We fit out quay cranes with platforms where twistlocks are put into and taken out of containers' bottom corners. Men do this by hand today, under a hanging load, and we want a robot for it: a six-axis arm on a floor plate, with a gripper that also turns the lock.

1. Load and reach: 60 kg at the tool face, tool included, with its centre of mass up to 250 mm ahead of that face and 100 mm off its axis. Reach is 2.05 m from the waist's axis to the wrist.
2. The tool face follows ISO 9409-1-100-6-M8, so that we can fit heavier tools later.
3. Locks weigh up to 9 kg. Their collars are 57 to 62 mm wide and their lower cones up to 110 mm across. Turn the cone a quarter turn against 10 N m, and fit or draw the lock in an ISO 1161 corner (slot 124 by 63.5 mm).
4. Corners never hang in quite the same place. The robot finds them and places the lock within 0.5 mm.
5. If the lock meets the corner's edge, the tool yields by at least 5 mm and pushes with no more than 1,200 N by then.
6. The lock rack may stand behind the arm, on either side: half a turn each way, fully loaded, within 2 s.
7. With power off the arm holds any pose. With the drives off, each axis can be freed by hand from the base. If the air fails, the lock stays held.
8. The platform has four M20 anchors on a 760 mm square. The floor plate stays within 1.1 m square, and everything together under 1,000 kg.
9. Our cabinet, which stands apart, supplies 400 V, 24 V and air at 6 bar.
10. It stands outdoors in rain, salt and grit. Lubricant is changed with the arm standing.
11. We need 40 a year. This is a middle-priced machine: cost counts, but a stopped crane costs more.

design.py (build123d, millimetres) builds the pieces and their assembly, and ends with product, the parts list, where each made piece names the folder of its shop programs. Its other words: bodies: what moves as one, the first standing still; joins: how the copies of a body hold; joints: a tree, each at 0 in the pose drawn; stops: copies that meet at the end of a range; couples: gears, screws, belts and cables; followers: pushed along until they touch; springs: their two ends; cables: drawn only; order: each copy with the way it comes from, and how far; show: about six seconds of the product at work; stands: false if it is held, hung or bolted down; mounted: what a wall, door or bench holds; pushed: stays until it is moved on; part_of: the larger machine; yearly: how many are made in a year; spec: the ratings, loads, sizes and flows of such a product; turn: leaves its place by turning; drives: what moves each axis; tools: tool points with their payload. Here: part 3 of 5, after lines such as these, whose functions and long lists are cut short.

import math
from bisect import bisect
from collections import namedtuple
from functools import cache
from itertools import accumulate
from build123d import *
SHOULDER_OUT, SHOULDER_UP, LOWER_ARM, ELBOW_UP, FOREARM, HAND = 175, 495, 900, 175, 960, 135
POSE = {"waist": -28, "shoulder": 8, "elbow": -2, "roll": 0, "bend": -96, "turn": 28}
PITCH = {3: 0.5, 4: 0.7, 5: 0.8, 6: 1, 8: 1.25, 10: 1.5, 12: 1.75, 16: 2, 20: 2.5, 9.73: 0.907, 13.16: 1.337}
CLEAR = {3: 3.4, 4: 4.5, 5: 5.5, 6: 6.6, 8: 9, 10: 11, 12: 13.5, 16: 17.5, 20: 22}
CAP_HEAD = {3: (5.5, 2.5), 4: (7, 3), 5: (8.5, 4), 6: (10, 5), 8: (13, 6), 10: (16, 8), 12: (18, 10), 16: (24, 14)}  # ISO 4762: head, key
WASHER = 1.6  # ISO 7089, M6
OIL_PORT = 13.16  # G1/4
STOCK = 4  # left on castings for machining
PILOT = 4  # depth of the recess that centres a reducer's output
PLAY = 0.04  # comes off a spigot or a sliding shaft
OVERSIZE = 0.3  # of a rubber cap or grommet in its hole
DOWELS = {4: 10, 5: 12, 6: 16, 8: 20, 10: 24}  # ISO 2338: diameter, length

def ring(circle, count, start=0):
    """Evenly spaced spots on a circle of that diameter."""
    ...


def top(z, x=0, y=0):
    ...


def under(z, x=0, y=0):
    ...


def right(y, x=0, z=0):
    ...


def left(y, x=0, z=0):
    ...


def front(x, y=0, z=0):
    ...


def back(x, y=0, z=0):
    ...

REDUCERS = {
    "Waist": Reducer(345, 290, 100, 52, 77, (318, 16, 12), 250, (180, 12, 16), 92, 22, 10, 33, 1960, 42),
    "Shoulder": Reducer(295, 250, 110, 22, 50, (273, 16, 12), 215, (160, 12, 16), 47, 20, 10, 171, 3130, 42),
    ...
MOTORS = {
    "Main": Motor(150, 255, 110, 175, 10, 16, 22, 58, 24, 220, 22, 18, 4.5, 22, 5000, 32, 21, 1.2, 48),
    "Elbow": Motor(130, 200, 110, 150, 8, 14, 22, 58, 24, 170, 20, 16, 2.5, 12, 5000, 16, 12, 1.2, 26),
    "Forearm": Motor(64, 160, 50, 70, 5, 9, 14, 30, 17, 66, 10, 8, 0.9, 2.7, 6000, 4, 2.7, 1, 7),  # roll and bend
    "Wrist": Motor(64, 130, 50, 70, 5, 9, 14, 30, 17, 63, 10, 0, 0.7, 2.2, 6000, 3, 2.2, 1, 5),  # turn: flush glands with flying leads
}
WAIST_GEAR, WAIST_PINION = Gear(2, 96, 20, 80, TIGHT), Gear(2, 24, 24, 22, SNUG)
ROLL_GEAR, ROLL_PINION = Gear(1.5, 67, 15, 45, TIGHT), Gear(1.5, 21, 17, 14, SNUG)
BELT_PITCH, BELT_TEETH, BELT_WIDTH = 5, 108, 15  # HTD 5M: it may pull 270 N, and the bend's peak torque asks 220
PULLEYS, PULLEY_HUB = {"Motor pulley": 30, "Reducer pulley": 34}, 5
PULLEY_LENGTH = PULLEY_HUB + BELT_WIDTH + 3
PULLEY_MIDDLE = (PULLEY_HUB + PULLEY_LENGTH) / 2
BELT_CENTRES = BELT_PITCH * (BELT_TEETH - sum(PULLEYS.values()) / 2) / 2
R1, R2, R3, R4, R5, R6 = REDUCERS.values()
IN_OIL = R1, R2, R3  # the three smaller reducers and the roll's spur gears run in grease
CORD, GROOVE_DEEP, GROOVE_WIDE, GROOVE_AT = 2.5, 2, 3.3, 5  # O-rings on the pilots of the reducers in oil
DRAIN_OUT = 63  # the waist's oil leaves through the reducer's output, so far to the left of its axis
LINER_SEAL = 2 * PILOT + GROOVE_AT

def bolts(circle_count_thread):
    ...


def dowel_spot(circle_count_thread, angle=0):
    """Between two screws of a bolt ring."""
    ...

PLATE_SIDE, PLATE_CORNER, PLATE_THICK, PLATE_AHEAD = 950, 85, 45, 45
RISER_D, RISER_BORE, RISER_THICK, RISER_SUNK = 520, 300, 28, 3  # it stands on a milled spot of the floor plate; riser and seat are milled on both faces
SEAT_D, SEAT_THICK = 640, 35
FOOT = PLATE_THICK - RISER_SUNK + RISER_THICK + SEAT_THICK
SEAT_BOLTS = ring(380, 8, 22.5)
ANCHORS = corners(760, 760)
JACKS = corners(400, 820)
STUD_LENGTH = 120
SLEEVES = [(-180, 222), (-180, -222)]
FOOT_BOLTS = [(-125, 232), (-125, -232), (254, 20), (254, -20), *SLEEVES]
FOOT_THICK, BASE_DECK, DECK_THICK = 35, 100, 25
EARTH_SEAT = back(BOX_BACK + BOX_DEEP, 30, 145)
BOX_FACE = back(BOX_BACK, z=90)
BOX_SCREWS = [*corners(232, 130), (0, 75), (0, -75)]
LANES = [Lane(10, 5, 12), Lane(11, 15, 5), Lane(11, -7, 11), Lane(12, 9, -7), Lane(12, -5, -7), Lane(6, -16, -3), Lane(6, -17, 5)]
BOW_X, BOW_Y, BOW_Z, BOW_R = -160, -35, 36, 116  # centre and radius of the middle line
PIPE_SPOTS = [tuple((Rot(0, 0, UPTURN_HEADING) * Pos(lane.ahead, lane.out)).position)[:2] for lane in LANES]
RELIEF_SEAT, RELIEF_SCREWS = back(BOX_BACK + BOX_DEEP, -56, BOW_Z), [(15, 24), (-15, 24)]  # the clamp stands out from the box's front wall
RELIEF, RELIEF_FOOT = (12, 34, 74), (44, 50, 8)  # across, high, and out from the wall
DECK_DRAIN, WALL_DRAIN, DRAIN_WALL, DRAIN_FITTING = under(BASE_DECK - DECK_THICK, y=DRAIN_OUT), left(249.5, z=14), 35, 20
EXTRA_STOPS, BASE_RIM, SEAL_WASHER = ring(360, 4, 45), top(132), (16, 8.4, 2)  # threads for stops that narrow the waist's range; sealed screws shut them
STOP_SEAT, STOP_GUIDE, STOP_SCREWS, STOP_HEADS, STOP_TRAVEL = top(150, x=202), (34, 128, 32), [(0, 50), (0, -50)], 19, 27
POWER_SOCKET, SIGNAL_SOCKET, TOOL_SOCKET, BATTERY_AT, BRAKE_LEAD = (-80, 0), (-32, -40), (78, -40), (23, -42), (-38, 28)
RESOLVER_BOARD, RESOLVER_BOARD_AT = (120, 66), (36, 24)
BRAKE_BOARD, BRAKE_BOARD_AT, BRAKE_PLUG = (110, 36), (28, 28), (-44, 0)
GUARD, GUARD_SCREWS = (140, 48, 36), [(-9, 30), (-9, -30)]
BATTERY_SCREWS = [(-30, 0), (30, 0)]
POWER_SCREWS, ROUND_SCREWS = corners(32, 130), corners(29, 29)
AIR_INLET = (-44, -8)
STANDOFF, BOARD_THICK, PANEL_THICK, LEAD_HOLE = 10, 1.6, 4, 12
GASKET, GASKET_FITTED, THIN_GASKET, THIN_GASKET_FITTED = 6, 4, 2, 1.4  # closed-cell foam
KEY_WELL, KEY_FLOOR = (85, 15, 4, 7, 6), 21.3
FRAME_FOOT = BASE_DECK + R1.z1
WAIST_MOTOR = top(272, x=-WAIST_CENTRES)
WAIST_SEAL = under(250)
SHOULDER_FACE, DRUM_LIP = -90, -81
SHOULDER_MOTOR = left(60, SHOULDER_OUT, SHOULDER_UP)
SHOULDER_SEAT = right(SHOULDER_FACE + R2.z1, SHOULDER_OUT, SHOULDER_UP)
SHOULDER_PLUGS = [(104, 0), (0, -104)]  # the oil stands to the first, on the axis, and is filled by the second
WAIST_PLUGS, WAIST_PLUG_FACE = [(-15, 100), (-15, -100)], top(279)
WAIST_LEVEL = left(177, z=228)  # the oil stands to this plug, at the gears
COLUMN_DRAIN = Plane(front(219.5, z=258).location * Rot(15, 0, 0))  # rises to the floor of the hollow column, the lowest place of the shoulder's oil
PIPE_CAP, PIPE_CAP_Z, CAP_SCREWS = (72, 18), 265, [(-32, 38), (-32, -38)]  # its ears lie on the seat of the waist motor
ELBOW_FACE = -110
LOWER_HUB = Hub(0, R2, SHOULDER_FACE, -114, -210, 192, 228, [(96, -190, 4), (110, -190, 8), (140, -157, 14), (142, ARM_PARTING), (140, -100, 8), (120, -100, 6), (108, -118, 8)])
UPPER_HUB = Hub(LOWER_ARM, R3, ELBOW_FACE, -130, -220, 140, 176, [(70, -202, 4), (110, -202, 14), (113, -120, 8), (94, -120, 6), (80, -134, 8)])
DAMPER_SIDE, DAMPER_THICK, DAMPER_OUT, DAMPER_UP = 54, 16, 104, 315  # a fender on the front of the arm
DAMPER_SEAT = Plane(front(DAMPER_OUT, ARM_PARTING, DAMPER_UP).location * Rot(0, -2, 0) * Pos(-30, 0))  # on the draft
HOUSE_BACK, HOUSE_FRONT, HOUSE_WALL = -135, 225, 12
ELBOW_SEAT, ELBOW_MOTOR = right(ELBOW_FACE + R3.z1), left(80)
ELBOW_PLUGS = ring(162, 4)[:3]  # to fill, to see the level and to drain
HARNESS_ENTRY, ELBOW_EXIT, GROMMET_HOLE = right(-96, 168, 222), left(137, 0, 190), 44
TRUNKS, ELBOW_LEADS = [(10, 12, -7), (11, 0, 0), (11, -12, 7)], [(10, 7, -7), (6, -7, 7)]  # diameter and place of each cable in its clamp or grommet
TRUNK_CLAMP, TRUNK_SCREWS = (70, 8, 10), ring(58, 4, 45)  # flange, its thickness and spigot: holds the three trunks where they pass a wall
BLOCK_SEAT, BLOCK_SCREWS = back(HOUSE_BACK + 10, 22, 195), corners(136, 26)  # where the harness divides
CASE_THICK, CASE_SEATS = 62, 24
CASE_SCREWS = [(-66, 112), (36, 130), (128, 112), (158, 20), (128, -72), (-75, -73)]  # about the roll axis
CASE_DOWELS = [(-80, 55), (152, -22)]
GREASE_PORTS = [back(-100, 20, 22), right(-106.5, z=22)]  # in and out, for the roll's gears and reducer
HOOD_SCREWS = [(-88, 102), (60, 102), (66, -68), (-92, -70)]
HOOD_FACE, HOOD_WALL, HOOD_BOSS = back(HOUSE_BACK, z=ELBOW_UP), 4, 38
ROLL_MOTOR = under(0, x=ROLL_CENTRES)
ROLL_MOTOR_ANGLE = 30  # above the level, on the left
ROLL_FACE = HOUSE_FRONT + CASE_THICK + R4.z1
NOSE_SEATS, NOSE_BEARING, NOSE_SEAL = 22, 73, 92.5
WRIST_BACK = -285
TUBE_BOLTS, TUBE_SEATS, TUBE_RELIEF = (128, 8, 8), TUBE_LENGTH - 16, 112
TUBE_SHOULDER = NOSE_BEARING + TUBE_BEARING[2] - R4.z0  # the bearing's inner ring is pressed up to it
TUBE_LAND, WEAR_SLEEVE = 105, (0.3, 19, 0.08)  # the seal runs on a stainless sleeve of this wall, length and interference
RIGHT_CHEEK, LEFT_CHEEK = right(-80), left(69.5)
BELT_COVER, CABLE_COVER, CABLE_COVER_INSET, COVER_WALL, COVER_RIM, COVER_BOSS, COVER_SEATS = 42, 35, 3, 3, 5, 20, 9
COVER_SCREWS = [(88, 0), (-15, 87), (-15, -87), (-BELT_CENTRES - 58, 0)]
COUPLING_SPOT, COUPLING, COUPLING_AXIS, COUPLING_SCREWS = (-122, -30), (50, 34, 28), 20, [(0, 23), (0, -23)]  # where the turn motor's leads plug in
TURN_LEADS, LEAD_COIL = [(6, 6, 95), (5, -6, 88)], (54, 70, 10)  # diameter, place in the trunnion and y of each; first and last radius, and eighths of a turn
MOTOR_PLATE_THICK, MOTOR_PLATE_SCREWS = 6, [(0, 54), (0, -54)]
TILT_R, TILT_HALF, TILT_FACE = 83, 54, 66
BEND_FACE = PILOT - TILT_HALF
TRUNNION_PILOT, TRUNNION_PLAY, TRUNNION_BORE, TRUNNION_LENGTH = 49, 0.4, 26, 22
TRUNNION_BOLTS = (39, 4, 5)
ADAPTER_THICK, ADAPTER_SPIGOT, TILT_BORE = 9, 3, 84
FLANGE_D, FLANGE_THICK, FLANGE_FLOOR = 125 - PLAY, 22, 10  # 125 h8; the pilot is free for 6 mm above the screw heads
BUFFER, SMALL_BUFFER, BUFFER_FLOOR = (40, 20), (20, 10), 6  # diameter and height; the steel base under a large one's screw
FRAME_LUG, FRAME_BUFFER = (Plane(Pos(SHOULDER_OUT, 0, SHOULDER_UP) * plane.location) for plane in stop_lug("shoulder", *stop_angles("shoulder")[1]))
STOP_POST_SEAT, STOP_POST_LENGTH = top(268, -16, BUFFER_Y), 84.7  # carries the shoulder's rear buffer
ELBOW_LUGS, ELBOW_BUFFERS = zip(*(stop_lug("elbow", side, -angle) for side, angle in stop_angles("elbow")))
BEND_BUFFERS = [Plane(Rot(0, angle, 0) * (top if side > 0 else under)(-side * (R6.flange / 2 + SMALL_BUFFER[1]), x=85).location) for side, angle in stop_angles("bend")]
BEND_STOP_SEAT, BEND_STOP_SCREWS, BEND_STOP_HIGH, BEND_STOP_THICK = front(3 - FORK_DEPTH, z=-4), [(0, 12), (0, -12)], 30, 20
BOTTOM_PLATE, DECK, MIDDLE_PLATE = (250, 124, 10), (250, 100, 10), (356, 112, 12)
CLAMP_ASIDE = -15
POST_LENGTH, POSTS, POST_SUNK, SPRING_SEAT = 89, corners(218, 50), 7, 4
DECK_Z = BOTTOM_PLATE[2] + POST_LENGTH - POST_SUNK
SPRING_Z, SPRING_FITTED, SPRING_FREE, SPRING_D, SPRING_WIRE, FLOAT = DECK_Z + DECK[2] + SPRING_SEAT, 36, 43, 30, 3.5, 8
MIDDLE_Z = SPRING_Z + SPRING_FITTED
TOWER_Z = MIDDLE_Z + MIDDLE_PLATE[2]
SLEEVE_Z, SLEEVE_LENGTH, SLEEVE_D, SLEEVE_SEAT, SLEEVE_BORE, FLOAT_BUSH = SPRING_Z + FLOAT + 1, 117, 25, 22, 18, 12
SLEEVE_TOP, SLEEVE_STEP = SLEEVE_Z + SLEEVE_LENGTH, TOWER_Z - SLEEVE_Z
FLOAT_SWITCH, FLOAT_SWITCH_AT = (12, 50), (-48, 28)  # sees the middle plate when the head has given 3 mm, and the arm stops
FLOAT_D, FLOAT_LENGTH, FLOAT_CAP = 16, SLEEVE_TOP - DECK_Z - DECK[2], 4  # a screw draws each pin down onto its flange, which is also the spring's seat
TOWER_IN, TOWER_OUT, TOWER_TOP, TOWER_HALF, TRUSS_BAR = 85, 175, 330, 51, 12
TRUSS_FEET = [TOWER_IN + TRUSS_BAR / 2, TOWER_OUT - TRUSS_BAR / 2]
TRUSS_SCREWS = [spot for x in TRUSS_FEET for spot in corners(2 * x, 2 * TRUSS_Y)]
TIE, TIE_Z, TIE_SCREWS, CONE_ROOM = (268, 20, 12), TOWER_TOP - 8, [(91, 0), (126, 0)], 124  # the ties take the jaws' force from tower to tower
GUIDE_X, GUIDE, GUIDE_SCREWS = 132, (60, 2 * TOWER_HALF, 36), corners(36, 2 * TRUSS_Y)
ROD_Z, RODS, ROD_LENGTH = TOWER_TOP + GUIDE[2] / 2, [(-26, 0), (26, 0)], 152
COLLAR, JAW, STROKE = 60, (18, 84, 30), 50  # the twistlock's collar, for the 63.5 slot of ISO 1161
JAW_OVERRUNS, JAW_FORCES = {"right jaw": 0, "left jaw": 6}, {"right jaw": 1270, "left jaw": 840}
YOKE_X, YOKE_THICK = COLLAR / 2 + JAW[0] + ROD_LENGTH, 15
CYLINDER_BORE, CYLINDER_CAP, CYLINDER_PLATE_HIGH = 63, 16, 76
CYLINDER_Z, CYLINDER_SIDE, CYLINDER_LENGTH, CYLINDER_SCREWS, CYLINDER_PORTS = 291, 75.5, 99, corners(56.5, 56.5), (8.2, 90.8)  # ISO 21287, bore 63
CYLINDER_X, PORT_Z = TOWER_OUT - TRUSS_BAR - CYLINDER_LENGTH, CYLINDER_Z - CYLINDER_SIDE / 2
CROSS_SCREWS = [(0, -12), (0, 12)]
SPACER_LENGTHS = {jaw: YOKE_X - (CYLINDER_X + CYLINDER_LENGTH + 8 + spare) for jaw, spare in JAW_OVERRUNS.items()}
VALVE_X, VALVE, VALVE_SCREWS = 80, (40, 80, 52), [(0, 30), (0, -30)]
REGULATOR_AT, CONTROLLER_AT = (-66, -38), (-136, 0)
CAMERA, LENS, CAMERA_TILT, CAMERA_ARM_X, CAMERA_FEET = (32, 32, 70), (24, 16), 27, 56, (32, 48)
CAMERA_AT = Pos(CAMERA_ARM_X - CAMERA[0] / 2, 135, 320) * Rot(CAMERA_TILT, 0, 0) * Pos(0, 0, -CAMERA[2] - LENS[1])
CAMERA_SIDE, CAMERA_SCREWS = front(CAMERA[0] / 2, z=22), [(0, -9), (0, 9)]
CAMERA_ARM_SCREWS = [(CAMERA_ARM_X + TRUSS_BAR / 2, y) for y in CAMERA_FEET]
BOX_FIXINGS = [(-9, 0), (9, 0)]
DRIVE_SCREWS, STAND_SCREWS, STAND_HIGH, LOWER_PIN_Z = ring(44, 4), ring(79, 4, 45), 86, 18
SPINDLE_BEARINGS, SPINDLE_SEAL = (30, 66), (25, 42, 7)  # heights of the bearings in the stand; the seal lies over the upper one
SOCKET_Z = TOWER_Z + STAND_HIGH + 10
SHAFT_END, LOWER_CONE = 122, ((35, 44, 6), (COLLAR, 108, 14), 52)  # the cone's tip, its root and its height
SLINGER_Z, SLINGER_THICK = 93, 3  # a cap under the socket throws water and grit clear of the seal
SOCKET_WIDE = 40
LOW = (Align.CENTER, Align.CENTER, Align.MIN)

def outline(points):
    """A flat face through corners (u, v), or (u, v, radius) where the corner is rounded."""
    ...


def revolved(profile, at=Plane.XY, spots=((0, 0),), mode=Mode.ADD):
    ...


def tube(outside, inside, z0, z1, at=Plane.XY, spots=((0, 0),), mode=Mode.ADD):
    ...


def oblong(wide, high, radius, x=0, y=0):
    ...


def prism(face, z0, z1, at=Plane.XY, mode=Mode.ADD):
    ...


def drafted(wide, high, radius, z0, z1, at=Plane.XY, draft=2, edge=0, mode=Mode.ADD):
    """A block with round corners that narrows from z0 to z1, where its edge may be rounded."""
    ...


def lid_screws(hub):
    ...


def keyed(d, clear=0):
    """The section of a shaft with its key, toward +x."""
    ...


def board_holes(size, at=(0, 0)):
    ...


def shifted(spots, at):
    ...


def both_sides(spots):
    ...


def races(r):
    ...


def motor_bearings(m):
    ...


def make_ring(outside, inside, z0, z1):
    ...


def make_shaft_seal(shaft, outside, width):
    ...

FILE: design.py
def make_wear_sleeve():
    wall, long, tight = WEAR_SLEEVE
    r = (TUBE_LAND - tight) / 2
    with BuildPart() as sleeve:
        revolved([(r, 0), (r + wall / 2, 0), (r + wall, 1), (r + wall, long), (r, long)])
    return sleeve.part


def make_end_cap(r):
    with BuildPart() as cap:  # keeps the oil out of the lower arm; a steel cup under 1 mm of rubber, drawn as one
        tube(r.bore + OVERSIZE, 0, 0, 7)
        tube(r.bore - 5, 0, 2, 7, mode=Mode.SUBTRACT)
    return cap.part


def make_main_bearing(r):
    return make_ring(r.output + r.race, r.output - r.race, 0, r.race)


def make_reducer_seal(r):
    return make_shaft_seal(r.output - 0.14 * r.race, r.output + r.race, r.race / 2)  # its lip is drawn free, and is stretched over the output


def make_motor_bearing(m):
    return make_ring(2 * m.shaft + 3, m.shaft + 3.06, 0, m.shaft / 2)


def make_motor_seal(m):
    return make_shaft_seal(m.shaft + 2.4, m.shaft + 13, 6)  # its lip is drawn free


def make_o_ring(bore, cord=2):
    with BuildPart() as seal:
        Torus((bore + cord) / 2, cord / 2)
    return seal.part


def pulley_across(teeth):
    return teeth * BELT_PITCH / math.pi - 1.14


def pulley_grooves(teeth):
    return ring(pulley_across(teeth) - 1, teeth, 180 / teeth)


def make_pulley(teeth):
    tip = pulley_across(teeth)
    with BuildPart() as pulley:
        tube(tip, 0, PULLEY_HUB + 1, PULLEY_LENGTH - 1)
        tube(3.6, 0, PULLEY_HUB + 1, PULLEY_LENGTH - 1, spots=pulley_grooves(teeth), mode=Mode.SUBTRACT)
        tube(28, 0, 0, PULLEY_HUB)
        for z in (PULLEY_HUB, PULLEY_LENGTH - 1):
            tube(round(tip + 6), 0, z, z + 1)
        prism(keyed(14, 0.3), 0, PULLEY_LENGTH, mode=Mode.SUBTRACT)
        tube(4, 0, 0, tip, back(0, z=PULLEY_MIDDLE), mode=Mode.SUBTRACT)
    return pulley.part


def belt_outline(grown):
    small, large = (pulley_across(teeth) / 2 + grown for teeth in PULLEYS.values())
    lean = math.asin((large - small) / BELT_CENTRES)
    (a, b), (c, d) = ([(x - r * math.sin(lean), side * r * math.cos(lean)) for side in (1, -1)] for x, r in ((0, small), (BELT_CENTRES, large)))
    return Face(Wire([Edge.make_three_point_arc(a, (-small, 0), b), Edge.make_line(b, d), Edge.make_three_point_arc(d, (BELT_CENTRES + large, 0), c), Edge.make_line(c, a)]))


def make_belt():
    small, large = PULLEYS.values()
    count = round(BELT_CENTRES / BELT_PITCH)
    turns = [(x, y) for x, y in pulley_grooves(small) if x < 1] + [(x + BELT_CENTRES, y) for x, y in pulley_grooves(large) if x > -1]
    runs = [(k * BELT_PITCH, side * (pulley_across(small + (large - small) * k / count) - 1) / 2) for k in range(1, count) for side in (1, -1)]
    with BuildPart() as belt:
        with BuildSketch():
            add(belt_outline(1.75))
            add(belt_outline(0), mode=Mode.SUBTRACT)
            with Locations(*turns, *runs):
                Circle(1.5)
        extrude(amount=BELT_WIDTH / 2, both=True)
    return belt.part


# ================================================================ bought: fasteners and fittings
def hexagon(flats):
    return outline(ring(flats / math.cos(math.radians(30)), 6))


def make_cap_screw(thread, length):
    (head, key), r = CAP_HEAD[thread], thread / 2
    with BuildPart() as screw:
        revolved([(0, -length), (r - 0.4, -length), (r, 0.4 - length), (r, 0), (head / 2, 0), (head / 2, 0.9 * thread), (head / 2 - 0.1 * thread, thread), (0, thread)])
        prism(hexagon(key), 0.45 * thread, thread, mode=Mode.SUBTRACT)
    return screw.part


def make_dowel(d, length):
    with BuildPart() as pin:
        Cylinder(d / 2, length, align=LOW)
        chamfer(pin.edges().filter_by(GeomType.CIRCLE), d / 10)
    return pin.part


def make_nut(thread, flats, high):
    with BuildPart() as nut:
        prism(hexagon(flats), 0, high)
        revolved([(thread / 2, 0), (flats / 2, 0), (0.6 * flats, 0.08 * flats), (0.6 * flats, high - 0.08 * flats), (flats / 2, high), (thread / 2, high)], mode=Mode.INTERSECT)
    return nut.part


def make_set_screw(thread, length):
    with BuildPart() as screw:
        tube(thread, 0, -length, 0)
        chamfer(screw.faces().sort_by(Axis.Z)[0].edges(), PITCH[thread])
        prism(hexagon(thread / 2), -0.6 * thread, 0, mode=Mode.SUBTRACT)
    return screw.part


def make_standoff():
    with BuildPart() as post:
        prism(hexagon(5.5), 0, STANDOFF)
        tube(3, 0, -3, 0)
        tube(3, 0, 3, STANDOFF, mode=Mode.SUBTRACT)
    return post.part


def make_oil_plug():
    with BuildPart() as plug:
        tube(OIL_PORT, 0, -12, 2)
        prism(hexagon(7), -4, 2, mode=Mode.SUBTRACT)
    return plug.part


def make_damper():
    with BuildPart() as pad:
        drafted(DAMPER_SIDE, DAMPER_SIDE, 10, 0, DAMPER_THICK, draft=5, edge=3)
        tube(15, 0, 7, DAMPER_THICK, mode=Mode.SUBTRACT)
        tube(CLEAR[8], 0, 0, 7, mode=Mode.SUBTRACT)
    return pad.part


def make_buffer():
    d, high = BUFFER
    with BuildPart() as buffer:
        revolved([(CLEAR[8] / 2, 0), (d / 2, 0), (d / 2 - 1, high, 2), (7.5, high), (7.5, BUFFER_FLOOR), (CLEAR[8] / 2, BUFFER_FLOOR)])
    return buffer.part


def make_small_buffer():
    d, high = SMALL_BUFFER
    with BuildPart() as buffer:
        revolved([(0, -10), (3, -10), (3, 0), (d / 2, 0), (d / 2, high, 2), (0, high)])
    return buffer.part


def make_grommet(hole, lip, cables):
    """cables: (diameter, u, v) of each hole. It is slit to each of them, so that cables go in with their plugs on; drawn shut"""
    r = (hole + OVERSIZE) / 2
    with BuildPart() as grommet:
        revolved([(0, -2 * lip), (r, -2 * lip), (r, 0), (r + lip + 1, 0), (r + lip + 1, lip + 1, lip / 2), (0, lip + 1)])
        for d, *spot in cables:
            tube(d, 0, -2 * lip, lip + 1, spots=[spot], mode=Mode.SUBTRACT)
    return grommet.part


def make_trunk_clamp():
    d, thick, spigot = TRUNK_CLAMP
    with BuildPart() as clamp:  # its halves close over the cables and squeeze their slit inserts; drawn as one
        revolved([(0, -spigot), (GROMMET_HOLE / 2 - 1, -spigot), (GROMMET_HOLE / 2 - 0.2, 1 - spigot), (GROMMET_HOLE / 2 - 0.2, 0), (d / 2, 0), (d / 2, thick, 1.5), (0, thick)])
        for cable, *spot in TRUNKS:
            tube(cable, 0, -spigot, thick, spots=[spot], mode=Mode.SUBTRACT)
        tube(CLEAR[5], 0, 0, thick, spots=TRUNK_SCREWS, mode=Mode.SUBTRACT)
    return clamp.part


def make_trunnion_grommet():
    r = (TRUNNION_BORE + OVERSIZE) / 2
    with BuildPart() as grommet:  # a lip at each end keeps it in; slit to both leads, drawn shut
        revolved([(0, 0), (r + 1, 0), (r, 1), (r, TRUNNION_LENGTH - 1), (r + 1, TRUNNION_LENGTH), (0, TRUNNION_LENGTH)])
        for d, v, _ in TURN_LEADS:
            tube(d, 0, 0, TRUNNION_LENGTH, spots=[(0, v)], mode=Mode.SUBTRACT)
    return grommet.part


def make_pipe_cap():
    (d, high), seat = PIPE_CAP, WAIST_MOTOR.origin.Z - PIPE_CAP_Z
    with BuildPart() as cap:  # holds the harness on the frame, and shuts the cable pipe against rain; halves, inserts and seal drawn as one
        revolved([(0, 0), (d / 2 - 0.1, 0, 1), (d / 2 - 0.1, high), (0, high)])
        with BuildSketch(top(seat)):
            SlotCenterPoint((CAP_SCREWS[0][0], 0), CAP_SCREWS[0], 12)
        extrude(amount=high - seat)
        tube(CLEAR[5], 0, seat, high, spots=CAP_SCREWS, mode=Mode.SUBTRACT)
        for lane, spot in zip(LANES, PIPE_SPOTS):
            tube(lane.d, 0, 0, high, spots=[spot], mode=Mode.SUBTRACT)
    return cap.part


def make_drain_fitting():
    with BuildPart() as fitting:
        tube(OIL_PORT, 0, -10, 0)
        prism(hexagon(15), 0, 6)
        tube(14, 0, 6, DRAIN_FITTING)
        tube(8, 0, -10, DRAIN_FITTING, mode=Mode.SUBTRACT)
    return fitting.part


def make_lead_coupling():
    long, wide, high = COUPLING
    with BuildPart() as holder:  # with both pairs of plugs in it
        prism(oblong(long, wide, 3), 0, high)
        prism(oblong(14, 56, 4), 0, 3)
        tube(CLEAR[4], 0, 0, 3, spots=COUPLING_SCREWS, mode=Mode.SUBTRACT)
    return holder.part


def make_harness_clamp():
    (thick, high, reach), (wide, tall, foot) = RELIEF, RELIEF_FOOT
    middle = RELIEF_SEAT.origin.X - BOW_X + BOW_R
    with BuildPart() as clamp:  # keeps the waist's twist off the plugs in the box
        prism(oblong(wide, tall, 3, y=6), 0, foot)
        prism(oblong(thick, high, 3, y=-2), 0, reach)
        for d, out, ahead in LANES:
            tube(d, 0, -thick / 2, thick / 2, front(0, -ahead, middle + out), mode=Mode.SUBTRACT)
        tube(CLEAR[5], 0, 0, foot, spots=RELIEF_SCREWS, mode=Mode.SUBTRACT)
    return clamp.part


def make_air_inlet():
    with BuildPart() as union:
        prism(hexagon(17), 0, 5)
        tube(14, 0, -22, 12)
        tube(6, 0, -22, 12, mode=Mode.SUBTRACT)
    return union.part


def make_earth_terminal():
    with BuildPart() as terminal:
        prism(oblong(17, 10, 4.8, x=3.5), 0, 1.7)
        tube(5.5, 0, 10, 18, front(0, z=2.8))
        tube(6.4, 0, 0, 1.7, mode=Mode.SUBTRACT)
    return terminal.part


def make_power_socket():
    with BuildPart() as socket:  # with the floor cable's hood on it
        prism(oblong(43, 140, 4), 0, 4)
        drafted(42, 120, 6, 4, 76, edge=3)
        prism(oblong(34, 108, 3), -18, 0)
        tube(CLEAR[4], 0, 0, 4, spots=POWER_SCREWS, mode=Mode.SUBTRACT)
    return socket.part


def make_round_socket():
    with BuildPart() as socket:  # with its plug in it
        prism(oblong(38, 38, 4), 0, 3)
        revolved([(0, -14), (12, -14), (12, 3), (14, 3), (14, 16), (16, 16), (16, 40), (15, 44), (15, 56), (0, 56)])
        tube(CLEAR[3], 0, 0, 3, spots=ROUND_SCREWS, mode=Mode.SUBTRACT)
    return socket.part


def make_battery():
    with BuildPart() as pack:
        prism(oblong(68, 12, 3), 0, 3)
        drafted(52, 32, 6, 0, 20, edge=3)
        tube(CLEAR[3], 0, 0, 3, spots=BATTERY_SCREWS, mode=Mode.SUBTRACT)
    return pack.part


def make_harness_block():
    with BuildPart() as block:
        prism(oblong(156, 46, 6), 0, 5)
        prism(oblong(102, 50, 4), -25, 25)
        tube(CLEAR[8], 0, 0, 5, spots=BLOCK_SCREWS, mode=Mode.SUBTRACT)
    return block.part


# ================================================================ bought: units of the gripper
def make_cylinder_body():
    with BuildPart() as body:
        prism(oblong(CYLINDER_SIDE - 1, CYLINDER_SIDE - 1, 6.5), 0, CYLINDER_LENGTH)
        for z in (0, CYLINDER_LENGTH - 16.4):
            prism(oblong(CYLINDER_SIDE, CYLINDER_SIDE, 6.5), z, z + 16.4)
        tube(8, 0, CYLINDER_LENGTH - 16, CYLINDER_LENGTH, spots=CYLINDER_SCREWS, mode=Mode.SUBTRACT)
        tube(CYLINDER_BORE, 0, CYLINDER_CAP, CYLINDER_LENGTH - CYLINDER_CAP, mode=Mode.SUBTRACT)
        tube(CYLINDER_BORE - 6, 0, CYLINDER_CAP - 4, CYLINDER_CAP, mode=Mode.SUBTRACT)  # lets the air behind the piston at its stop
        tube(16.1, 0, CYLINDER_LENGTH - CYLINDER_CAP, CYLINDER_LENGTH, mode=Mode.SUBTRACT)
        tube(9.73, 0, -7.5, 0, right(-CYLINDER_SIDE / 2), [(0, z) for z in CYLINDER_PORTS], Mode.SUBTRACT)
        tube(4, 0, CYLINDER_PORTS[0], CYLINDER_PORTS[1], spots=[(0, -22)], mode=Mode.SUBTRACT)
        tube(3, 0, -12, 0, right(-CYLINDER_SIDE / 2), [(0, z) for z in CYLINDER_PORTS], Mode.SUBTRACT)
    return body.part


def make_cylinder_rod():
    piston_face = CYLINDER_LENGTH - CYLINDER_CAP - STROKE
    with BuildPart() as rod:
        tube(CYLINDER_BORE - 0.1, 0, CYLINDER_CAP, piston_face)
        tube(16, 0, piston_face, CYLINDER_LENGTH + 8)
        tube(10, 0, CYLINDER_LENGTH - 8, CYLINDER_LENGTH + 8, mode=Mode.SUBTRACT)
    return rod.part


def make_air_fitting(elbow=False):
    with BuildPart() as fitting:
        tube(9.73, 0, -6, 0)
        prism(hexagon(13), 0, 5)
        tube(12, 0, 5, 19)
        if elbow:
            tube(11, 0, 0, 18, front(0, z=12))
            tube(4, 0, 0, 18, front(0, z=12), mode=Mode.SUBTRACT)
        tube(5, 0, -6, 15 if elbow else 19, mode=Mode.SUBTRACT)
    return fitting.part


def make_box_unit(size, fixings, boss=None, face=under(0)):
    """A valve, controller, regulator or camera, held by two M4 screws in one face; boss: its knob or lens."""
    with BuildPart() as unit:
        prism(oblong(*size[:2], 3), 0, size[2])
        chamfer(unit.faces().sort_by(Axis.Z)[-1].edges(), 1.5)
        if boss:
            tube(boss[0], 0, size[2], size[2] + boss[1])
        tube(4, 0, -10, 0, face, fixings, Mode.SUBTRACT)
    return unit.part


def make_pressure_switch():
    with BuildPart() as switch:
        drafted(36, 56, 5, 0, 33, edge=2)
        tube(CLEAR[4], 0, 0, 33, spots=BOX_FIXINGS, mode=Mode.SUBTRACT)
    return switch.part


def make_float_switch():
    d, long = FLOAT_SWITCH
    with BuildPart() as switch:  # its sensing face is z = 0
        tube(d, 0, -long, 0)
        chamfer(switch.edges().filter_by(GeomType.CIRCLE), 0.5)
    return switch.part


def make_gear_motor():
    with BuildPart() as motor:
        revolved([(0, -110), (26, -110), (27, -108), (27, -58), (28, -58), (28, 0), (14 - PLAY / 2, 0), (14 - PLAY / 2, 3), (6.05, 3), (6.05, -20), (0, -20)])
        tube(5, 0, -10, 0, spots=DRIVE_SCREWS, mode=Mode.SUBTRACT)
    return motor.part


def make_gear_motor_shaft():
    with BuildPart() as shaft:
        tube(12 - PLAY, 0, -19.9, 38)
        tube(4, 0, -7, 7, left(0, z=MIDDLE_PLATE[2] + LOWER_PIN_Z), mode=Mode.SUBTRACT)
    return shaft.part


def make_twistlock_housing():
    with BuildPart() as lock:  # z = 0 is the root of the lower cone
        prism(oblong(COLLAR, 104, 10), 0.1, 96)
        prism(oblong(128, 150, 30), 40, 68)
        revolved([(0, 70), (7, 70), (7, 130, 6), (20, 138, 5), (20, 152, 7), (0, 154)], right(0, z=56))  # release knob
        tube(36.2, 0, -2, 98, mode=Mode.SUBTRACT)
    return lock.part


def make_twistlock_cones():
    tip, root, high = LOWER_CONE
    with BuildPart() as cones:
        loft([top(-high) * oblong(*tip), top(0) * oblong(*root)], ruled=True)
        tube(36, 0, -1, 97)
        loft([top(96.1) * oblong(108, 58, 14), top(146) * oblong(30, 24, 9)], ruled=True)
    return cones.part


# ================================================================ places, and the order of assembly
BASE = Pos(0, 0, FOOT)
FRAME = BASE * Rot(0, 0, POSE["waist"])
ARM = FRAME * Pos(SHOULDER_OUT, 0, SHOULDER_UP) * Rot(0, POSE["shoulder"], 0)
ELBOW = ARM * Pos(0, 0, LOWER_ARM) * Rot(0, POSE["elbow"], 0)
TUBE = ELBOW * Pos(0, 0, ELBOW_UP) * Rot(POSE["roll"], 0, 0)
WRIST = TUBE * Pos(FOREARM, 0, 0)
TILT = WRIST * Rot(0, POSE["bend"], 0)
TOOL = TILT * Pos(HAND, 0, 0) * Rot(0, 90, 0) * Rot(0, 0, POSE["turn"])
FLIP = Rot(180, 0, 0)
PLACES, BODIES, ORDER, JOINS, ROTORS = {}, {"ground": []}, [], [], {}


def on(link, plane, turn=0):
    return link * plane.location * Rot(0, 0, turn)


def up(place, z):
    return place * Pos(0, 0, z)


def point(place, *xyz):
    return [round(v, 3) for v in (place * Pos(*xyz or (0, 0, 0))).position]


def way(place, *xyz):
    return [round(v, 6) for v in ((place * Pos(*xyz or (0, 0, 1))).position - place.position).normalized()]


def put(piece, body, place, spots=((0, 0),)):
    """Gives copies of a piece their places on a body, and returns their names."""
    names = []
    for u, v in spots:
        PLACES.setdefault(piece, []).append(place * Pos(u, v))
        names.append(f"{piece}-{len(PLACES[piece])}")
    BODIES.setdefault(body, []).extend(names)
    return names


def step(names, place, travel):
    """They come in along the place's z axis: from above it, or from below if travel is negative."""
    return {"put": names, "from": way(place, 0, 0, travel), "travel": abs(travel)}


def fit(piece, body, place, travel, spots=((0, 0),), press=None):
    names = put(piece, body, place, spots)
    JOINS.extend([name, press, "press"] for name in names if press)
    return step(names, place, travel)


def screws(thread, length, body, place, spots=((0, 0),)):
    """Class 12.9. All go in with thread-locking compound, which also seals the threads that pass through a wall."""
    return fit(f"Screw M{thread}x{length}", body, place, length + 2, spots)


def dowels(d, link, body, face, spots, length=0):
    """Pressed into a link, and standing out of its face. Faces that have neither O-ring nor gasket are closed with flange sealant."""
    return fit(f"Dowel {d}x{length or DOWELS[d]}", body, up(face, -DOWELS[d] / 2), DOWELS[d], spots, press=link + "-1")


def group(name, *steps):
    """What is built aside first."""
    ORDER.append({"group": name, "steps": [{"put": steps[0]["put"]}, *steps[1:]]})
    return ["@" + name]


def reducer(axis, place, case, output, spinner, swung, turn=0):
    """swung and turn: the angles of its output and its input in the case."""
    r = REDUCERS[axis]
    names = put(f"{axis} reducer case", case, place) + put(f"{axis} reducer seal", case, up(place, 8))
    if r in IN_OIL:
        names += put(f"{axis} reducer O-ring", case, up(place, r.z1 + GROOVE_AT))
    if r is R1:
        names += put("Pipe O-ring", output, up(place, GROOVE_AT))
    if r is R4:
        names += put("Liner O-ring", output, up(place, LINER_SEAL))
    if r is R5:
        names += put("Bend reducer seal", case, up(place, r.length) * FLIP) + put("Bend input seal", output, up(place, r.length) * FLIP)
    for z in races(r):
        names += put(f"{axis} main bearing", case, up(place, z))
    return names + put(f"{axis} reducer output", output, place * Rot(0, 0, swung)) + put(f"{axis} reducer input", spinner, place * Rot(0, 0, turn))

def motor(size, axis, body, place, turn=0):
    names = put(f"{size} motor rotor", f"{axis} rotor", place * Rot(0, 0, turn))
    for part in ("stator", "housing", "brake", "resolver"):
        names += put(f"{size} motor {part}", body, place)
    names += put(f"{size} motor seal", body, up(place, 1) * FLIP)
    for z in motor_bearings(MOTORS[size]):
        names += put(f"{size} motor bearing", body, up(place, z))
    ROTORS[axis] = {"body": body, "place": place, "rotor": names[0], "stator": names[1]}
    return step(names, place, 50)


def motor_screws(size, body, place, length=0):
    m = MOTORS[size]
    return screws(m.screw, length or {10: 30, 8: 25, 5: 16}[m.screw], body, up(place, m.flange), ring(m.circle, 4, 45))


def sealed_motor(size, axis, body, place, pinion=None):
    """The steps that fit a motor with its O-ring, and with its pinion if it has one."""
    m, turn = MOTORS[size], (270 - 180 / pinion[1].teeth) % (360 / pinion[1].teeth) if pinion else 0  # a gap faces the wheel
    steps = [motor(size, axis, body, place, turn), fit(f"O-ring {m.spigot}", body, up(place, -0.8), -70)]
    if pinion:
        steps.append(fit(pinion[0], f"{axis} rotor", up(place, -m.reach) * Rot(0, 0, turn), -30, press=ROTORS[axis]["rotor"]))
    return step(group(f"{axis} motor", *steps), place, m.reach + 10), motor_screws(size, body, place)


def pulley(piece, body, place):
    return fit(piece, body, place, 30), fit("Set screw", body, on(place, back(-13, z=PULLEY_MIDDLE)), 24)


def buffer(body, place):
    return fit("Buffer", body, place, 20), screws(8, 20, body, up(place, BUFFER_FLOOR))


def trunk_clamp(body, place, length):
    return fit("Trunk clamp", body, place, 20), screws(5, length, body, up(place, TRUNK_CLAMP[1]), TRUNK_SCREWS)


def bearing(piece, outer, inner, place, travel):
    balls = put(f"{piece} balls", outer, place) if piece != "Socket bearing" else []
    return step(put(f"{piece} outer ring", outer, place) + balls + put(f"{piece} inner ring", inner, place), place, travel)


# The waist is built with the frame hanging, because both rings of screws go in from below.
WAIST_UNIT, STOP_AT = up(FRAME, BASE_DECK), on(BASE, STOP_SEAT)
DRAIN_ENDS = on(BASE, DECK_DRAIN), up(on(BASE, WALL_DRAIN), -DRAIN_WALL) * FLIP
waist_drive = group("waist drive", step(reducer("Waist", WAIST_UNIT, "frame", "ground", "waist input", -POSE["waist"]), FRAME, 1),
                    fit("Waist gear", "waist input", up(WAIST_UNIT, 114), 30, press="Waist reducer input-1"))
foot = group("foot", fit("Base", "ground", BASE, 1), fit("Cable pipe", "ground", up(BASE, BASE_DECK - 4), 60),
             fit("Stop pin", "stop pin", STOP_AT, 30), fit("Stop guide", "ground", STOP_AT, 60), screws(12, 40, "ground", up(STOP_AT, STOP_HEADS), STOP_SCREWS),
             fit("Stop sleeve", "stop pin", STOP_AT, 20, press="Stop pin-1"),
             dowels(R1.dowel, "Base", "ground", up(BASE, BASE_DECK), dowel_spot(R1.output_bolts)), fit("O-ring 16", "ground", up(BASE, BASE_DECK - 0.8), 20, [(0, DRAIN_OUT)]),
             *[fit("Drain fitting", "ground", end, 20) for end in DRAIN_ENDS], fit("Oil plug", "ground", on(BASE, WALL_DRAIN), 20),
             fit("Sealing washer", "ground", on(BASE, BASE_RIM), 20, EXTRA_STOPS), screws(8, 16, "ground", up(on(BASE, BASE_RIM), SEAL_WASHER[2]), EXTRA_STOPS))
waist = group("waist", fit("Frame", "frame", FRAME, 1),
              fit("Pipe seal", "frame", up(on(FRAME, WAIST_SEAL), -8.5), 100, press="Frame-1"),
              dowels(R1.dowel, "Frame", "frame", on(FRAME, under(FRAME_FOOT)), dowel_spot(R1.case_bolts)),
              step(waist_drive, FRAME, -80),
              screws(12, 45, "frame", up(WAIST_UNIT, R1.z0) * FLIP, bolts(R1.case_bolts)),
              step(foot, BASE, -200),
              screws(16, 50, "ground", on(BASE, under(BASE_DECK - DECK_THICK)), bolts(R1.output_bolts)))

FLOOR = Pos(PLATE_AHEAD, 0, 0)
ORDER += [{"put": put("Floor plate", "ground", FLOOR)},
          fit("Anchor", "ground", up(FLOOR, STUD_LENGTH), 60, ANCHORS),
          fit("Levelling stud", "ground", up(FLOOR, STUD_LENGTH), 60, JACKS),
          fit("Washer", "ground", up(FLOOR, PLATE_THICK), 90, ANCHORS + JACKS),
          fit("Nut", "ground", up(FLOOR, PLATE_THICK + 3), 90, ANCHORS + JACKS),
          fit("Riser", "ground", Pos(0, 0, PLATE_THICK - RISER_SUNK), 100),
          fit("Seat", "ground", up(BASE, -SEAT_THICK), 100),
          screws(16, 80, "ground", up(BASE, -17), SEAT_BOLTS),
          fit("Guide sleeve", "ground", up(BASE, -8), 20, SLEEVES),
          step(waist, BASE, 60),
          screws(16, 65, "ground", up(BASE, FOOT_THICK), FOOT_BOLTS)]

# Connector box
PANEL = up(on(BASE, BOX_FACE), GASKET_FITTED)
OUTSIDE, EARTH_AT, RELIEF_AT = up(PANEL, PANEL_THICK), on(BASE, EARTH_SEAT, 180), on(BASE, RELIEF_SEAT)
RESOLVER_POSTS, BRAKE_POSTS, BATTERY = PANEL * Pos(*RESOLVER_BOARD_AT) * FLIP, OUTSIDE * Pos(*BRAKE_BOARD_AT), PANEL * Pos(*BATTERY_AT) * FLIP
panel = [fit("Connector plate", "ground", PANEL, 1), fit("Lead grommet", "ground", PANEL * Pos(*BRAKE_LEAD) * FLIP, 10, press="Connector plate-1"),
         fit("Air inlet", "ground", OUTSIDE, 30, [AIR_INLET]), fit("Inlet nut", "ground", up(PANEL, -7), -30, [AIR_INLET])]
for board, posts, size in (("Resolver board", RESOLVER_POSTS, RESOLVER_BOARD), ("Brake board", BRAKE_POSTS, BRAKE_BOARD)):
    panel += [fit("Standoff", "ground", posts, 10, board_holes(size)), fit(board, "ground", up(posts, STANDOFF), 10),
              screws(3, 6, "ground", up(posts, STANDOFF + BOARD_THICK), board_holes(size))]
panel += [fit("Battery", "ground", BATTERY, 30), screws(3, 6, "ground", up(BATTERY, 3), BATTERY_SCREWS),
          fit("Guard gasket", "ground", BRAKE_POSTS, 40), fit("Button guard", "ground", BRAKE_POSTS, 40), screws(4, 10, "ground", up(BRAKE_POSTS, 6), GUARD_SCREWS),
          fit("Key membrane", "ground", up(BRAKE_POSTS, KEY_FLOOR), 20),
          fit("Power socket", "ground", OUTSIDE, 40, [POWER_SOCKET]), screws(4, 8, "ground", up(OUTSIDE, 4), shifted(POWER_SCREWS, POWER_SOCKET)),
          fit("Round socket", "ground", OUTSIDE, 40, [SIGNAL_SOCKET, TOOL_SOCKET]),
          screws(3, 6, "ground", up(OUTSIDE, 3), shifted(ROUND_SCREWS, SIGNAL_SOCKET) + shifted(ROUND_SCREWS, TOOL_SOCKET))]
ORDER += [{"put": put("Harness clamp", "ground", RELIEF_AT), "path": [[0, 0, 20], [-110, 0, 0]]},  # over the sill of the box's mouth
          screws(5, 16, "ground", up(RELIEF_AT, RELIEF_FOOT[2]), RELIEF_SCREWS),
          fit("Earth terminal", "ground", EARTH_AT, 110), screws(6, 10, "ground", up(EARTH_AT, 1.7)),
          fit("Box gasket", "ground", up(PANEL, -GASKET), 20), fit("Gasket spacer", "ground", up(PANEL, -GASKET_FITTED), 20, BOX_SCREWS),
          step(group("panel", *panel), PANEL, 60), screws(6, 16, "ground", OUTSIDE, BOX_SCREWS)]

# Shoulder and lower arm
SHOULDER_UNIT, POST_AT = on(FRAME, left(SHOULDER_FACE, SHOULDER_OUT, SHOULDER_UP)), on(FRAME, STOP_POST_SEAT)
lower_arm = group("lower arm", fit("Lower arm", "lower arm", ARM, 1),
                  *[dowels(hub.reducer.dowel, "Lower arm", "lower arm", on(ARM, left(hub.face, z=hub.z)), dowel_spot(hub.reducer.output_bolts)) for hub in (LOWER_HUB, UPPER_HUB)])
ORDER += [fit("Oil plug", "frame", on(FRAME, WAIST_PLUG_FACE), 20, WAIST_PLUGS),
          fit("Oil plug", "frame", on(FRAME, SHOULDER_MOTOR), 20, SHOULDER_PLUGS),
          *[fit("Oil plug", "frame", on(FRAME, port), 20) for port in (WAIST_LEVEL, COLUMN_DRAIN)],
          {"put": put("Pipe cap", "frame", up(FRAME, PIPE_CAP_Z)), "path": [[0, 0, 30], [200 * v for v in way(FRAME, -1, 0, 0)]]},
          screws(5, 20, "frame", up(FRAME, PIPE_CAP_Z + PIPE_CAP[1]), CAP_SCREWS),
          fit("Stop post", "frame", POST_AT, 20), fit("Buffer", "frame", up(POST_AT, STOP_POST_LENGTH), 20), screws(8, 110, "frame", up(POST_AT, STOP_POST_LENGTH + BUFFER_FLOOR)),
          *buffer("frame", on(FRAME, FRAME_BUFFER)),
          dowels(R2.dowel, "Frame", "frame", on(FRAME, SHOULDER_SEAT), dowel_spot(R2.case_bolts)),
          *sealed_motor("Main", "waist", "frame", on(FRAME, WAIST_MOTOR, 90), ("Waist pinion", WAIST_PINION)),
          step(reducer("Shoulder", SHOULDER_UNIT, "frame", "lower arm", "shoulder rotor", POSE["shoulder"], 180), SHOULDER_UNIT, -120),
          screws(12, 50, "frame", up(SHOULDER_UNIT, R2.z0) * FLIP, bolts(R2.case_bolts)),
          fit("Shoulder end cap", "lower arm", up(SHOULDER_UNIT, 1), -10, press="Shoulder reducer output-1"),
          *sealed_motor("Main", "shoulder", "frame", on(FRAME, SHOULDER_MOTOR, 180)),
          step(lower_arm, SHOULDER_UNIT, -60),
          screws(16, 50, "lower arm", on(ARM, right(LOWER_HUB.seat)), bolts(R2.output_bolts)),
          fit("Damper", "lower arm", on(ARM, DAMPER_SEAT), 20), screws(8, 20, "lower arm", up(on(ARM, DAMPER_SEAT), 7))]

# Forearm: tube, nose, roll reducer, gear case and roll motor
CASE_AT, ROLL_OUT, TUBE_AT = on(ELBOW, front(HOUSE_FRONT, z=ELBOW_UP)), on(ELBOW, front(ROLL_FACE, z=ELBOW_UP)), on(TUBE, front(ROLL_FACE))
ROLL_UNIT, NOSE_AT = ROLL_OUT * FLIP, up(ROLL_OUT, -R4.z0)
nose = group("nose", fit("Nose", "elbow housing", NOSE_AT, 1),
             fit("Tube seal", "elbow housing", up(NOSE_AT, NOSE_SEAL + 12) * FLIP, -20, press="Nose-1"))
gear_case = group("gear case", fit("Gear case", "elbow housing", CASE_AT, 1), fit("Sleeve seal", "elbow housing", up(CASE_AT, 0.5), -20, press="Gear case-1"),
                  dowels(R4.dowel, "Gear case", "elbow housing", up(CASE_AT, CASE_THICK), dowel_spot(R4.case_bolts)),
                  *[fit("Oil plug", "elbow housing", on(CASE_AT, port), 20) for port in GREASE_PORTS])
roll_drive = group("roll drive", step(reducer("Roll", ROLL_UNIT, "elbow housing", "forearm", "roll input", -POSE["roll"], -ROLL_MOTOR_ANGLE), ROLL_UNIT, 1),
                   fit("Roll liner", "forearm", up(ROLL_UNIT, PILOT), -110))
forearm = group("forearm", fit("Forearm tube", "forearm", TUBE_AT, 1), dowels(R4.dowel, "Forearm tube", "forearm", TUBE_AT * FLIP, dowel_spot(R4.output_bolts)),
                fit("Wear sleeve", "forearm", up(TUBE_AT, TUBE_SHOULDER + 2), -100, press="Forearm tube-1"), step(nose, TUBE_AT, -110),
                bearing("Tube bearing", "elbow housing", "forearm", up(NOSE_AT, NOSE_BEARING), -100),  # pressed on by its inner ring
                fit("Tube spacer", "forearm", TUBE_AT, -70),
                step(roll_drive, ROLL_UNIT, 40), screws(8, 70, "forearm", up(TUBE_AT * FLIP, R4.length - 9), bolts(R4.output_bolts)),
                fit("Roll gear", "roll input", up(ROLL_UNIT, 70) * Rot(0, 0, -ROLL_MOTOR_ANGLE), 40, press="Roll reducer input-1"),
                step(gear_case, CASE_AT, -80),
                screws(8, 55, "elbow housing", up(NOSE_AT, NOSE_SEATS), bolts(R4.case_bolts)),
                *sealed_motor("Forearm", "roll", "elbow housing", on(CASE_AT * Rot(0, 0, ROLL_MOTOR_ANGLE), ROLL_MOTOR, -90), ("Roll pinion", ROLL_PINION)))

# Elbow
ELBOW_UNIT, BLOCK, HOOD_SEATS = on(ELBOW, left(ELBOW_FACE)), on(ELBOW, BLOCK_SEAT), on(ELBOW, back(HOUSE_BACK - 8, z=ELBOW_UP))
elbow = group("elbow", fit("Elbow housing", "elbow housing", ELBOW, 1),
              dowels(R3.dowel, "Elbow housing", "elbow housing", on(ELBOW, ELBOW_SEAT), dowel_spot(R3.case_bolts)), dowels(10, "Elbow housing", "elbow housing", CASE_AT, CASE_DOWELS),
              *[each for seat in ELBOW_BUFFERS for each in buffer("elbow housing", on(ELBOW, seat))],
              step(reducer("Elbow", ELBOW_UNIT, "elbow housing", "lower arm", "elbow rotor", -POSE["elbow"], -90), ELBOW_UNIT, -100),
              screws(10, 40, "elbow housing", up(ELBOW_UNIT, R3.z0) * FLIP, bolts(R3.case_bolts)),
              fit("Elbow end cap", "lower arm", up(ELBOW_UNIT, 1), -10, press="Elbow reducer output-1"),
              fit("Oil plug", "elbow housing", up(on(ELBOW, ELBOW_MOTOR), STOCK), 20, ELBOW_PLUGS),
              *sealed_motor("Elbow", "elbow", "elbow housing", on(ELBOW, ELBOW_MOTOR, -90)),
              *trunk_clamp("elbow housing", on(ELBOW, HARNESS_ENTRY), 16), fit("Motor grommet", "elbow housing", on(ELBOW, ELBOW_EXIT), 20, press="Elbow housing-1"))
ORDER += [step(elbow, ELBOW_UNIT, 60),
          screws(12, 40, "lower arm", on(ARM, right(UPPER_HUB.seat, z=LOWER_ARM)), bolts(R3.output_bolts)),
          step(forearm, CASE_AT, 180), screws(10, 40, "elbow housing", up(CASE_AT, CASE_SEATS), CASE_SCREWS),
          fit("Harness block", "elbow housing", BLOCK, 50), screws(8, 20, "elbow housing", up(BLOCK, 5), BLOCK_SCREWS),
          fit("Rear gasket", "elbow housing", on(ELBOW, HOOD_FACE), 40), step(put("Rear cover", "elbow housing", ELBOW), BLOCK, 60),
          fit("Small washer", "elbow housing", HOOD_SEATS, 170, HOOD_SCREWS), screws(6, 20, "elbow housing", up(HOOD_SEATS, WASHER), HOOD_SCREWS)]
for lid, hub in (("Shoulder lid", LOWER_HUB), ("Elbow lid", UPPER_HUB)):
    face = on(ARM, right(hub.lid_face, z=hub.z))
    ORDER += [fit(f"O-ring {hub.mouth + 4}", "lower arm", up(face, -0.8), 20), fit(lid, "lower arm", face, 20),
              screws(5, 12, "lower arm", up(face, 3), lid_screws(hub)), *trunk_clamp("lower arm", up(face, 3), 12)]

# Wrist
ADAPTER_AT, FLANGE_AT = on(TILT, front(TILT_FACE)), up(TOOL, -FLANGE_THICK)
TURN_UNIT, BEND_UNIT, TRUNNION_AT = on(TILT, front(HAND - FLANGE_THICK + PILOT)) * FLIP, on(WRIST, right(BEND_FACE)), on(TILT, left(TILT_HALF - 3))
BEND_PLATE = on(WRIST, RIGHT_CHEEK) * Pos(-BELT_CENTRES, 0)
BEND_MOTOR, TURN_MOTOR = BEND_PLATE * Rot(0, 180, 0), up(ADAPTER_AT, -ADAPTER_SPIGOT) * FLIP
COUPLING_AT = on(WRIST, LEFT_CHEEK) * Pos(*COUPLING_SPOT)
# The tilt housing goes into the fork empty. The turn motor's 14 mm plugs are passed through its 84 mm mouth and out of the trunnion, one by one;
# then the motor follows its leads in, and the slit grommet goes over them.
turn_drive = group("turn drive", fit("Turn adapter", "hand", ADAPTER_AT, 1), motor("Wrist", "turn", "hand", TURN_MOTOR), motor_screws("Wrist", "hand", TURN_MOTOR))
flange = group("flange", fit("Tool flange", "flange", FLANGE_AT, 1), dowels(R6.dowel, "Tool flange", "flange", up(FLANGE_AT, PILOT) * FLIP, dowel_spot(R6.output_bolts)))
hand = group("hand", fit("Tilt housing", "hand", TILT, 1), dowels(R6.dowel, "Tilt housing", "hand", up(ADAPTER_AT, -0.5), dowel_spot(R6.case_bolts), 20))
into_hand = [step(turn_drive, ADAPTER_AT, 170), fit("Trunnion grommet", "hand", TRUNNION_AT, 30, press="Trunnion-1"),
             step(reducer("Turn", TURN_UNIT, "hand", "flange", "turn rotor", 90 - POSE["turn"]), ADAPTER_AT, 40),
             screws(5, 40, "hand", up(TURN_UNIT, R6.z0) * FLIP, bolts(R6.case_bolts)),
             fit("Turn end cap", "flange", up(TURN_UNIT, 1), -10, press="Turn reducer output-1"),
             step(flange, FLANGE_AT, 20), screws(6, 16, "flange", up(FLANGE_AT, FLANGE_FLOOR), bolts(R6.output_bolts))]
bend_drive = group("bend drive", fit("Bend motor plate", "forearm", BEND_PLATE, 1), motor("Forearm", "bend", "forearm", BEND_MOTOR), motor_screws("Forearm", "forearm", BEND_MOTOR, 14),
                   *pulley("Motor pulley", "bend rotor", up(BEND_PLATE, 13) * Rot(0, 0, 180)))
trunnion = group("trunnion", fit("Trunnion", "hand", TRUNNION_AT, 1), bearing("Bend bearing", "forearm", "hand", up(on(WRIST, LEFT_CHEEK), -7), -30),
                 fit("Bend spacer", "hand", on(TILT, left(TILT_HALF)), -20))
wrist = group("wrist", fit("Wrist fork", "forearm", WRIST, 1),
              dowels(R5.dowel, "Wrist fork", "forearm", on(WRIST, RIGHT_CHEEK), dowel_spot(R5.case_bolts)),
              dowels(6, "Wrist fork", "forearm", on(WRIST, back(WRIST_BACK)), dowel_spot(TUBE_BOLTS, 90)),
              step(put("Bend stop", "forearm", on(WRIST, right(BEND_STOP_THICK / 2))), TUBE_AT, 240),
              screws(5, 40, "forearm", up(on(WRIST, BEND_STOP_SEAT), BEND_STOP_HIGH), BEND_STOP_SCREWS), *[fit("Small buffer", "forearm", on(WRIST, seat), 20) for seat in BEND_BUFFERS],
              step(hand, ADAPTER_AT, 200), dowels(R5.dowel, "Tilt housing", "hand", on(TILT, right(BEND_FACE)), dowel_spot(R5.output_bolts)),
              step(reducer("Bend", BEND_UNIT, "forearm", "hand", "bend input", -POSE["bend"]), BEND_UNIT, 50),
              screws(6, 25, "forearm", up(BEND_UNIT, R5.z1), bolts(R5.case_bolts)),
              screws(8, 45, "hand", on(TILT, right(BEND_FACE - R5.length + 9)), bolts(R5.output_bolts)),
              step(trunnion, TRUNNION_AT, 30), screws(5, 30, "hand", up(TRUNNION_AT, TRUNNION_LENGTH), bolts(TRUNNION_BOLTS)), *into_hand,
              fit("Lead coupling", "forearm", COUPLING_AT, 20), screws(4, 10, "forearm", up(COUPLING_AT, 3), COUPLING_SCREWS),
              step(bend_drive, BEND_PLATE, 140), screws(5, 16, "forearm", up(BEND_PLATE, MOTOR_PLATE_THICK), MOTOR_PLATE_SCREWS),
              *pulley("Reducer pulley", "bend input", up(BEND_UNIT, R5.length + 1)),
              {"put": put("Belt", "forearm", up(BEND_PLATE, 13 + PULLEY_MIDDLE)), "in_place": "wound"})
ORDER += [step(wrist, TUBE_AT, 30), *[screws(8, 30, "forearm", up(TUBE_AT, TUBE_SEATS) * FLIP, [spot]) for spot in bolts(TUBE_BOLTS)]]
for cover, cheek in (("Belt", RIGHT_CHEEK), ("Cable", LEFT_CHEEK)):
    ORDER += [fit(f"{cover} gasket", "forearm", on(WRIST, cheek), 50), fit(f"{cover} cover", "forearm", on(WRIST, cheek), 50),
              screws(5, 16, "forearm", up(on(WRIST, cheek), COVER_SEATS), COVER_SCREWS)]

# Gripper: the head is built aside with its springs, deck and posts, then set on the bottom plate
STAND_AT = up(TOOL, TOWER_Z)
stand = group("stand", fit("Bearing stand", "head", STAND_AT, 1),
              *[bearing("Socket bearing", "head", "socket", up(STAND_AT, z), travel) for z, travel in zip(SPINDLE_BEARINGS, (-50, 30))],
              fit("Spindle seal", "head", up(STAND_AT, STAND_HIGH) * FLIP, -20, press="Bearing stand-1"),
              fit("Socket shaft", "socket", STAND_AT, 90), fit("Slinger", "socket", up(STAND_AT, SLINGER_Z), 40),
              step(put("Cone socket", "socket", on(TOOL, right(SOCKET_WIDE / 2, z=SOCKET_Z))), TOOL, 30),
              fit("Socket pin", "socket", on(TOOL, left(-SOCKET_WIDE / 2, z=SOCKET_Z + 8)), 50, press="Cone socket-1"))
head = [fit("Middle plate", "head", up(TOOL, MIDDLE_Z), 1), fit("Float sleeve", "head", up(TOOL, SLEEVE_Z), 50, POSTS, press="Middle plate-1"),
        *[fit("Float bush", "head", up(TOOL, z), travel, [spot], press=f"Float sleeve-{k}") for k, spot in enumerate(POSTS, 1) for z, travel in ((SLEEVE_Z, -20), (SLEEVE_TOP - FLOAT_BUSH, 20))],
        step(put("Gear motor", "head", up(TOOL, MIDDLE_Z)) + put("Gear motor shaft", "socket", up(TOOL, MIDDLE_Z)), TOOL, -50),
        screws(5, 20, "head", STAND_AT, DRIVE_SCREWS), step(stand, TOOL, 40), screws(6, 20, "head", up(STAND_AT, 10), STAND_SCREWS),
        fit("Drive pin", "socket", on(STAND_AT, left(-10, z=LOWER_PIN_Z)), 50, press="Socket shaft-1")]
for unit, spot in (("Regulator", REGULATOR_AT), ("Controller", CONTROLLER_AT)):
    head += [fit(unit, "head", STAND_AT, 30, [spot]), screws(4, 20, "head", up(TOOL, MIDDLE_Z) * Pos(*spot) * FLIP, BOX_FIXINGS)]
CAMERA_PAD = on(TOOL * CAMERA_AT, CAMERA_SIDE)
head += [step(put("Camera arm", "head", on(TOOL, front(CAMERA_ARM_X))), TOOL, 20), screws(5, 20, "head", on(TOOL, under(MIDDLE_Z)), [(x, -y) for x, y in CAMERA_ARM_SCREWS]),
         step(put("Camera", "head", TOOL * CAMERA_AT), CAMERA_PAD, -20), screws(4, 20, "head", up(CAMERA_PAD, TRUSS_BAR), CAMERA_SCREWS)]
deck = group("deck", fit("Deck", "flange", up(TOOL, DECK_Z), 1), fit("Float switch", "flange", up(TOOL, MIDDLE_Z - FLOAT - 1), 30, [FLOAT_SWITCH_AT]),
             *[fit("Switch nut", "flange", up(TOOL, z), travel, [FLOAT_SWITCH_AT]) for z, travel in ((DECK_Z + DECK[2], 40), (DECK_Z - 6, -20))])
head += [fit("Float spring", "flange", up(TOOL, SPRING_Z), -60, POSTS), fit("Float pin", "flange", up(TOOL, SPRING_Z - SPRING_SEAT), -160, POSTS),
         step(deck, TOOL, -110), fit("Post", "flange", up(TOOL, BOTTOM_PLATE[2]), -20, POSTS),  # the pins find their places in the sleeves before their screws are tightened
         fit("Float cap", "flange", up(TOOL, SLEEVE_TOP), 20, POSTS), screws(8, 150, "flange", up(TOOL, SLEEVE_TOP + FLOAT_CAP), POSTS)]
TOWERS = {"right jaw": TOOL, "left jaw": TOOL * Rot(0, 0, 180)}
for k, (jaw, side) in enumerate(TOWERS.items(), 1):
    barrel, guide, yoke = (on(side, front(x, z=z)) for x, z in ((CYLINDER_X, CYLINDER_Z), (GUIDE_X - GUIDE[0] / 2, ROD_Z), (YOKE_X, ROD_Z)))
    grip = on(side, back(COLLAR / 2, z=ROD_Z))
    ports = [on(side, under(PORT_Z, x=CYLINDER_X + x), 180) for x in CYLINDER_PORTS]
    tower = [step(put("Cylinder body", "head", barrel) + put("Cylinder rod", jaw, up(barrel, JAW_OVERRUNS[jaw])), barrel, 1),
             fit("Air fitting", "head", ports[0], 15), fit("Air elbow", "head", ports[1], 15),
             fit("Cylinder plate", "head", up(barrel, CYLINDER_LENGTH), 30), screws(8, 25, "head", up(barrel, CYLINDER_LENGTH + TRUSS_BAR), CYLINDER_SCREWS)]
    for y, outer, travel in ((TRUSS_BAR - TOWER_HALF, right(-TOWER_HALF, TRUSS_FEET[1], CYLINDER_Z), 20), (TOWER_HALF, left(TOWER_HALF, TRUSS_FEET[1], CYLINDER_Z), -20)):
        tower += [fit("Truss", "head", on(side, right(y)), travel), screws(5, 20, "head", on(side, outer), CROSS_SCREWS)]
    tower += [step(put("Guide block", "head", guide), side, 20), screws(6, 50, "head", on(side, top(TOWER_TOP + GUIDE[2], x=GUIDE_X)), GUIDE_SCREWS),
              fit("Guide bush", "head", guide, -20, RODS, press=f"Guide block-{k}"), fit("Guide bush", "head", up(guide, GUIDE[0] - 15), 20, RODS, press=f"Guide block-{k}"),
              fit("Guide rod", jaw, up(yoke, -ROD_LENGTH), 130, RODS), fit("Jaw", jaw, grip, 20), screws(8, 25, jaw, up(grip, -9), RODS),
              fit("Rod spacer" if JAW_OVERRUNS[jaw] else "Datum spacer", jaw, on(side, front(YOKE_X - SPACER_LENGTHS[jaw], z=CYLINDER_Z)), 30),
              fit("Yoke", jaw, yoke, 20), screws(8, 30, jaw, up(yoke, YOKE_THICK), RODS), screws(10, 50 if JAW_OVERRUNS[jaw] else 55, jaw, on(side, front(YOKE_X + YOKE_THICK, z=CYLINDER_Z)))]
    head += [step(group(f"{jaw} tower", *tower), side, 150), screws(6, 25, "head", on(side, under(MIDDLE_Z)), [spot for spot in TRUSS_SCREWS if spot[0] > 0])]
for side in TOWERS.values():
    edge = on(side, left(TOWER_HALF + TIE[1], z=TIE_Z))
    head += [step(put("Tie bar", "head", up(side, TIE_Z - TIE[2] / 2)), edge, 20), screws(5, 30, "head", edge, both_sides(TIE_SCREWS))]
SWITCH_AT, TOOL_CLAMP = on(TOOL, front(DECK[0] / 2, z=DECK_Z + DECK[2] / 2)), on(TOOL, back(-DECK[0] / 2, CLAMP_ASIDE, DECK_Z + DECK[2] / 2))
valves = group("valves", fit("Bottom plate", "flange", TOOL, 1), fit("Valve", "flange", up(TOOL, BOTTOM_PLATE[2]), 20, both_sides([(VALVE_X, 0)])),
               screws(4, 16, "flange", TOOL * FLIP, both_sides(shifted(VALVE_SCREWS, (VALVE_X, 0)))))
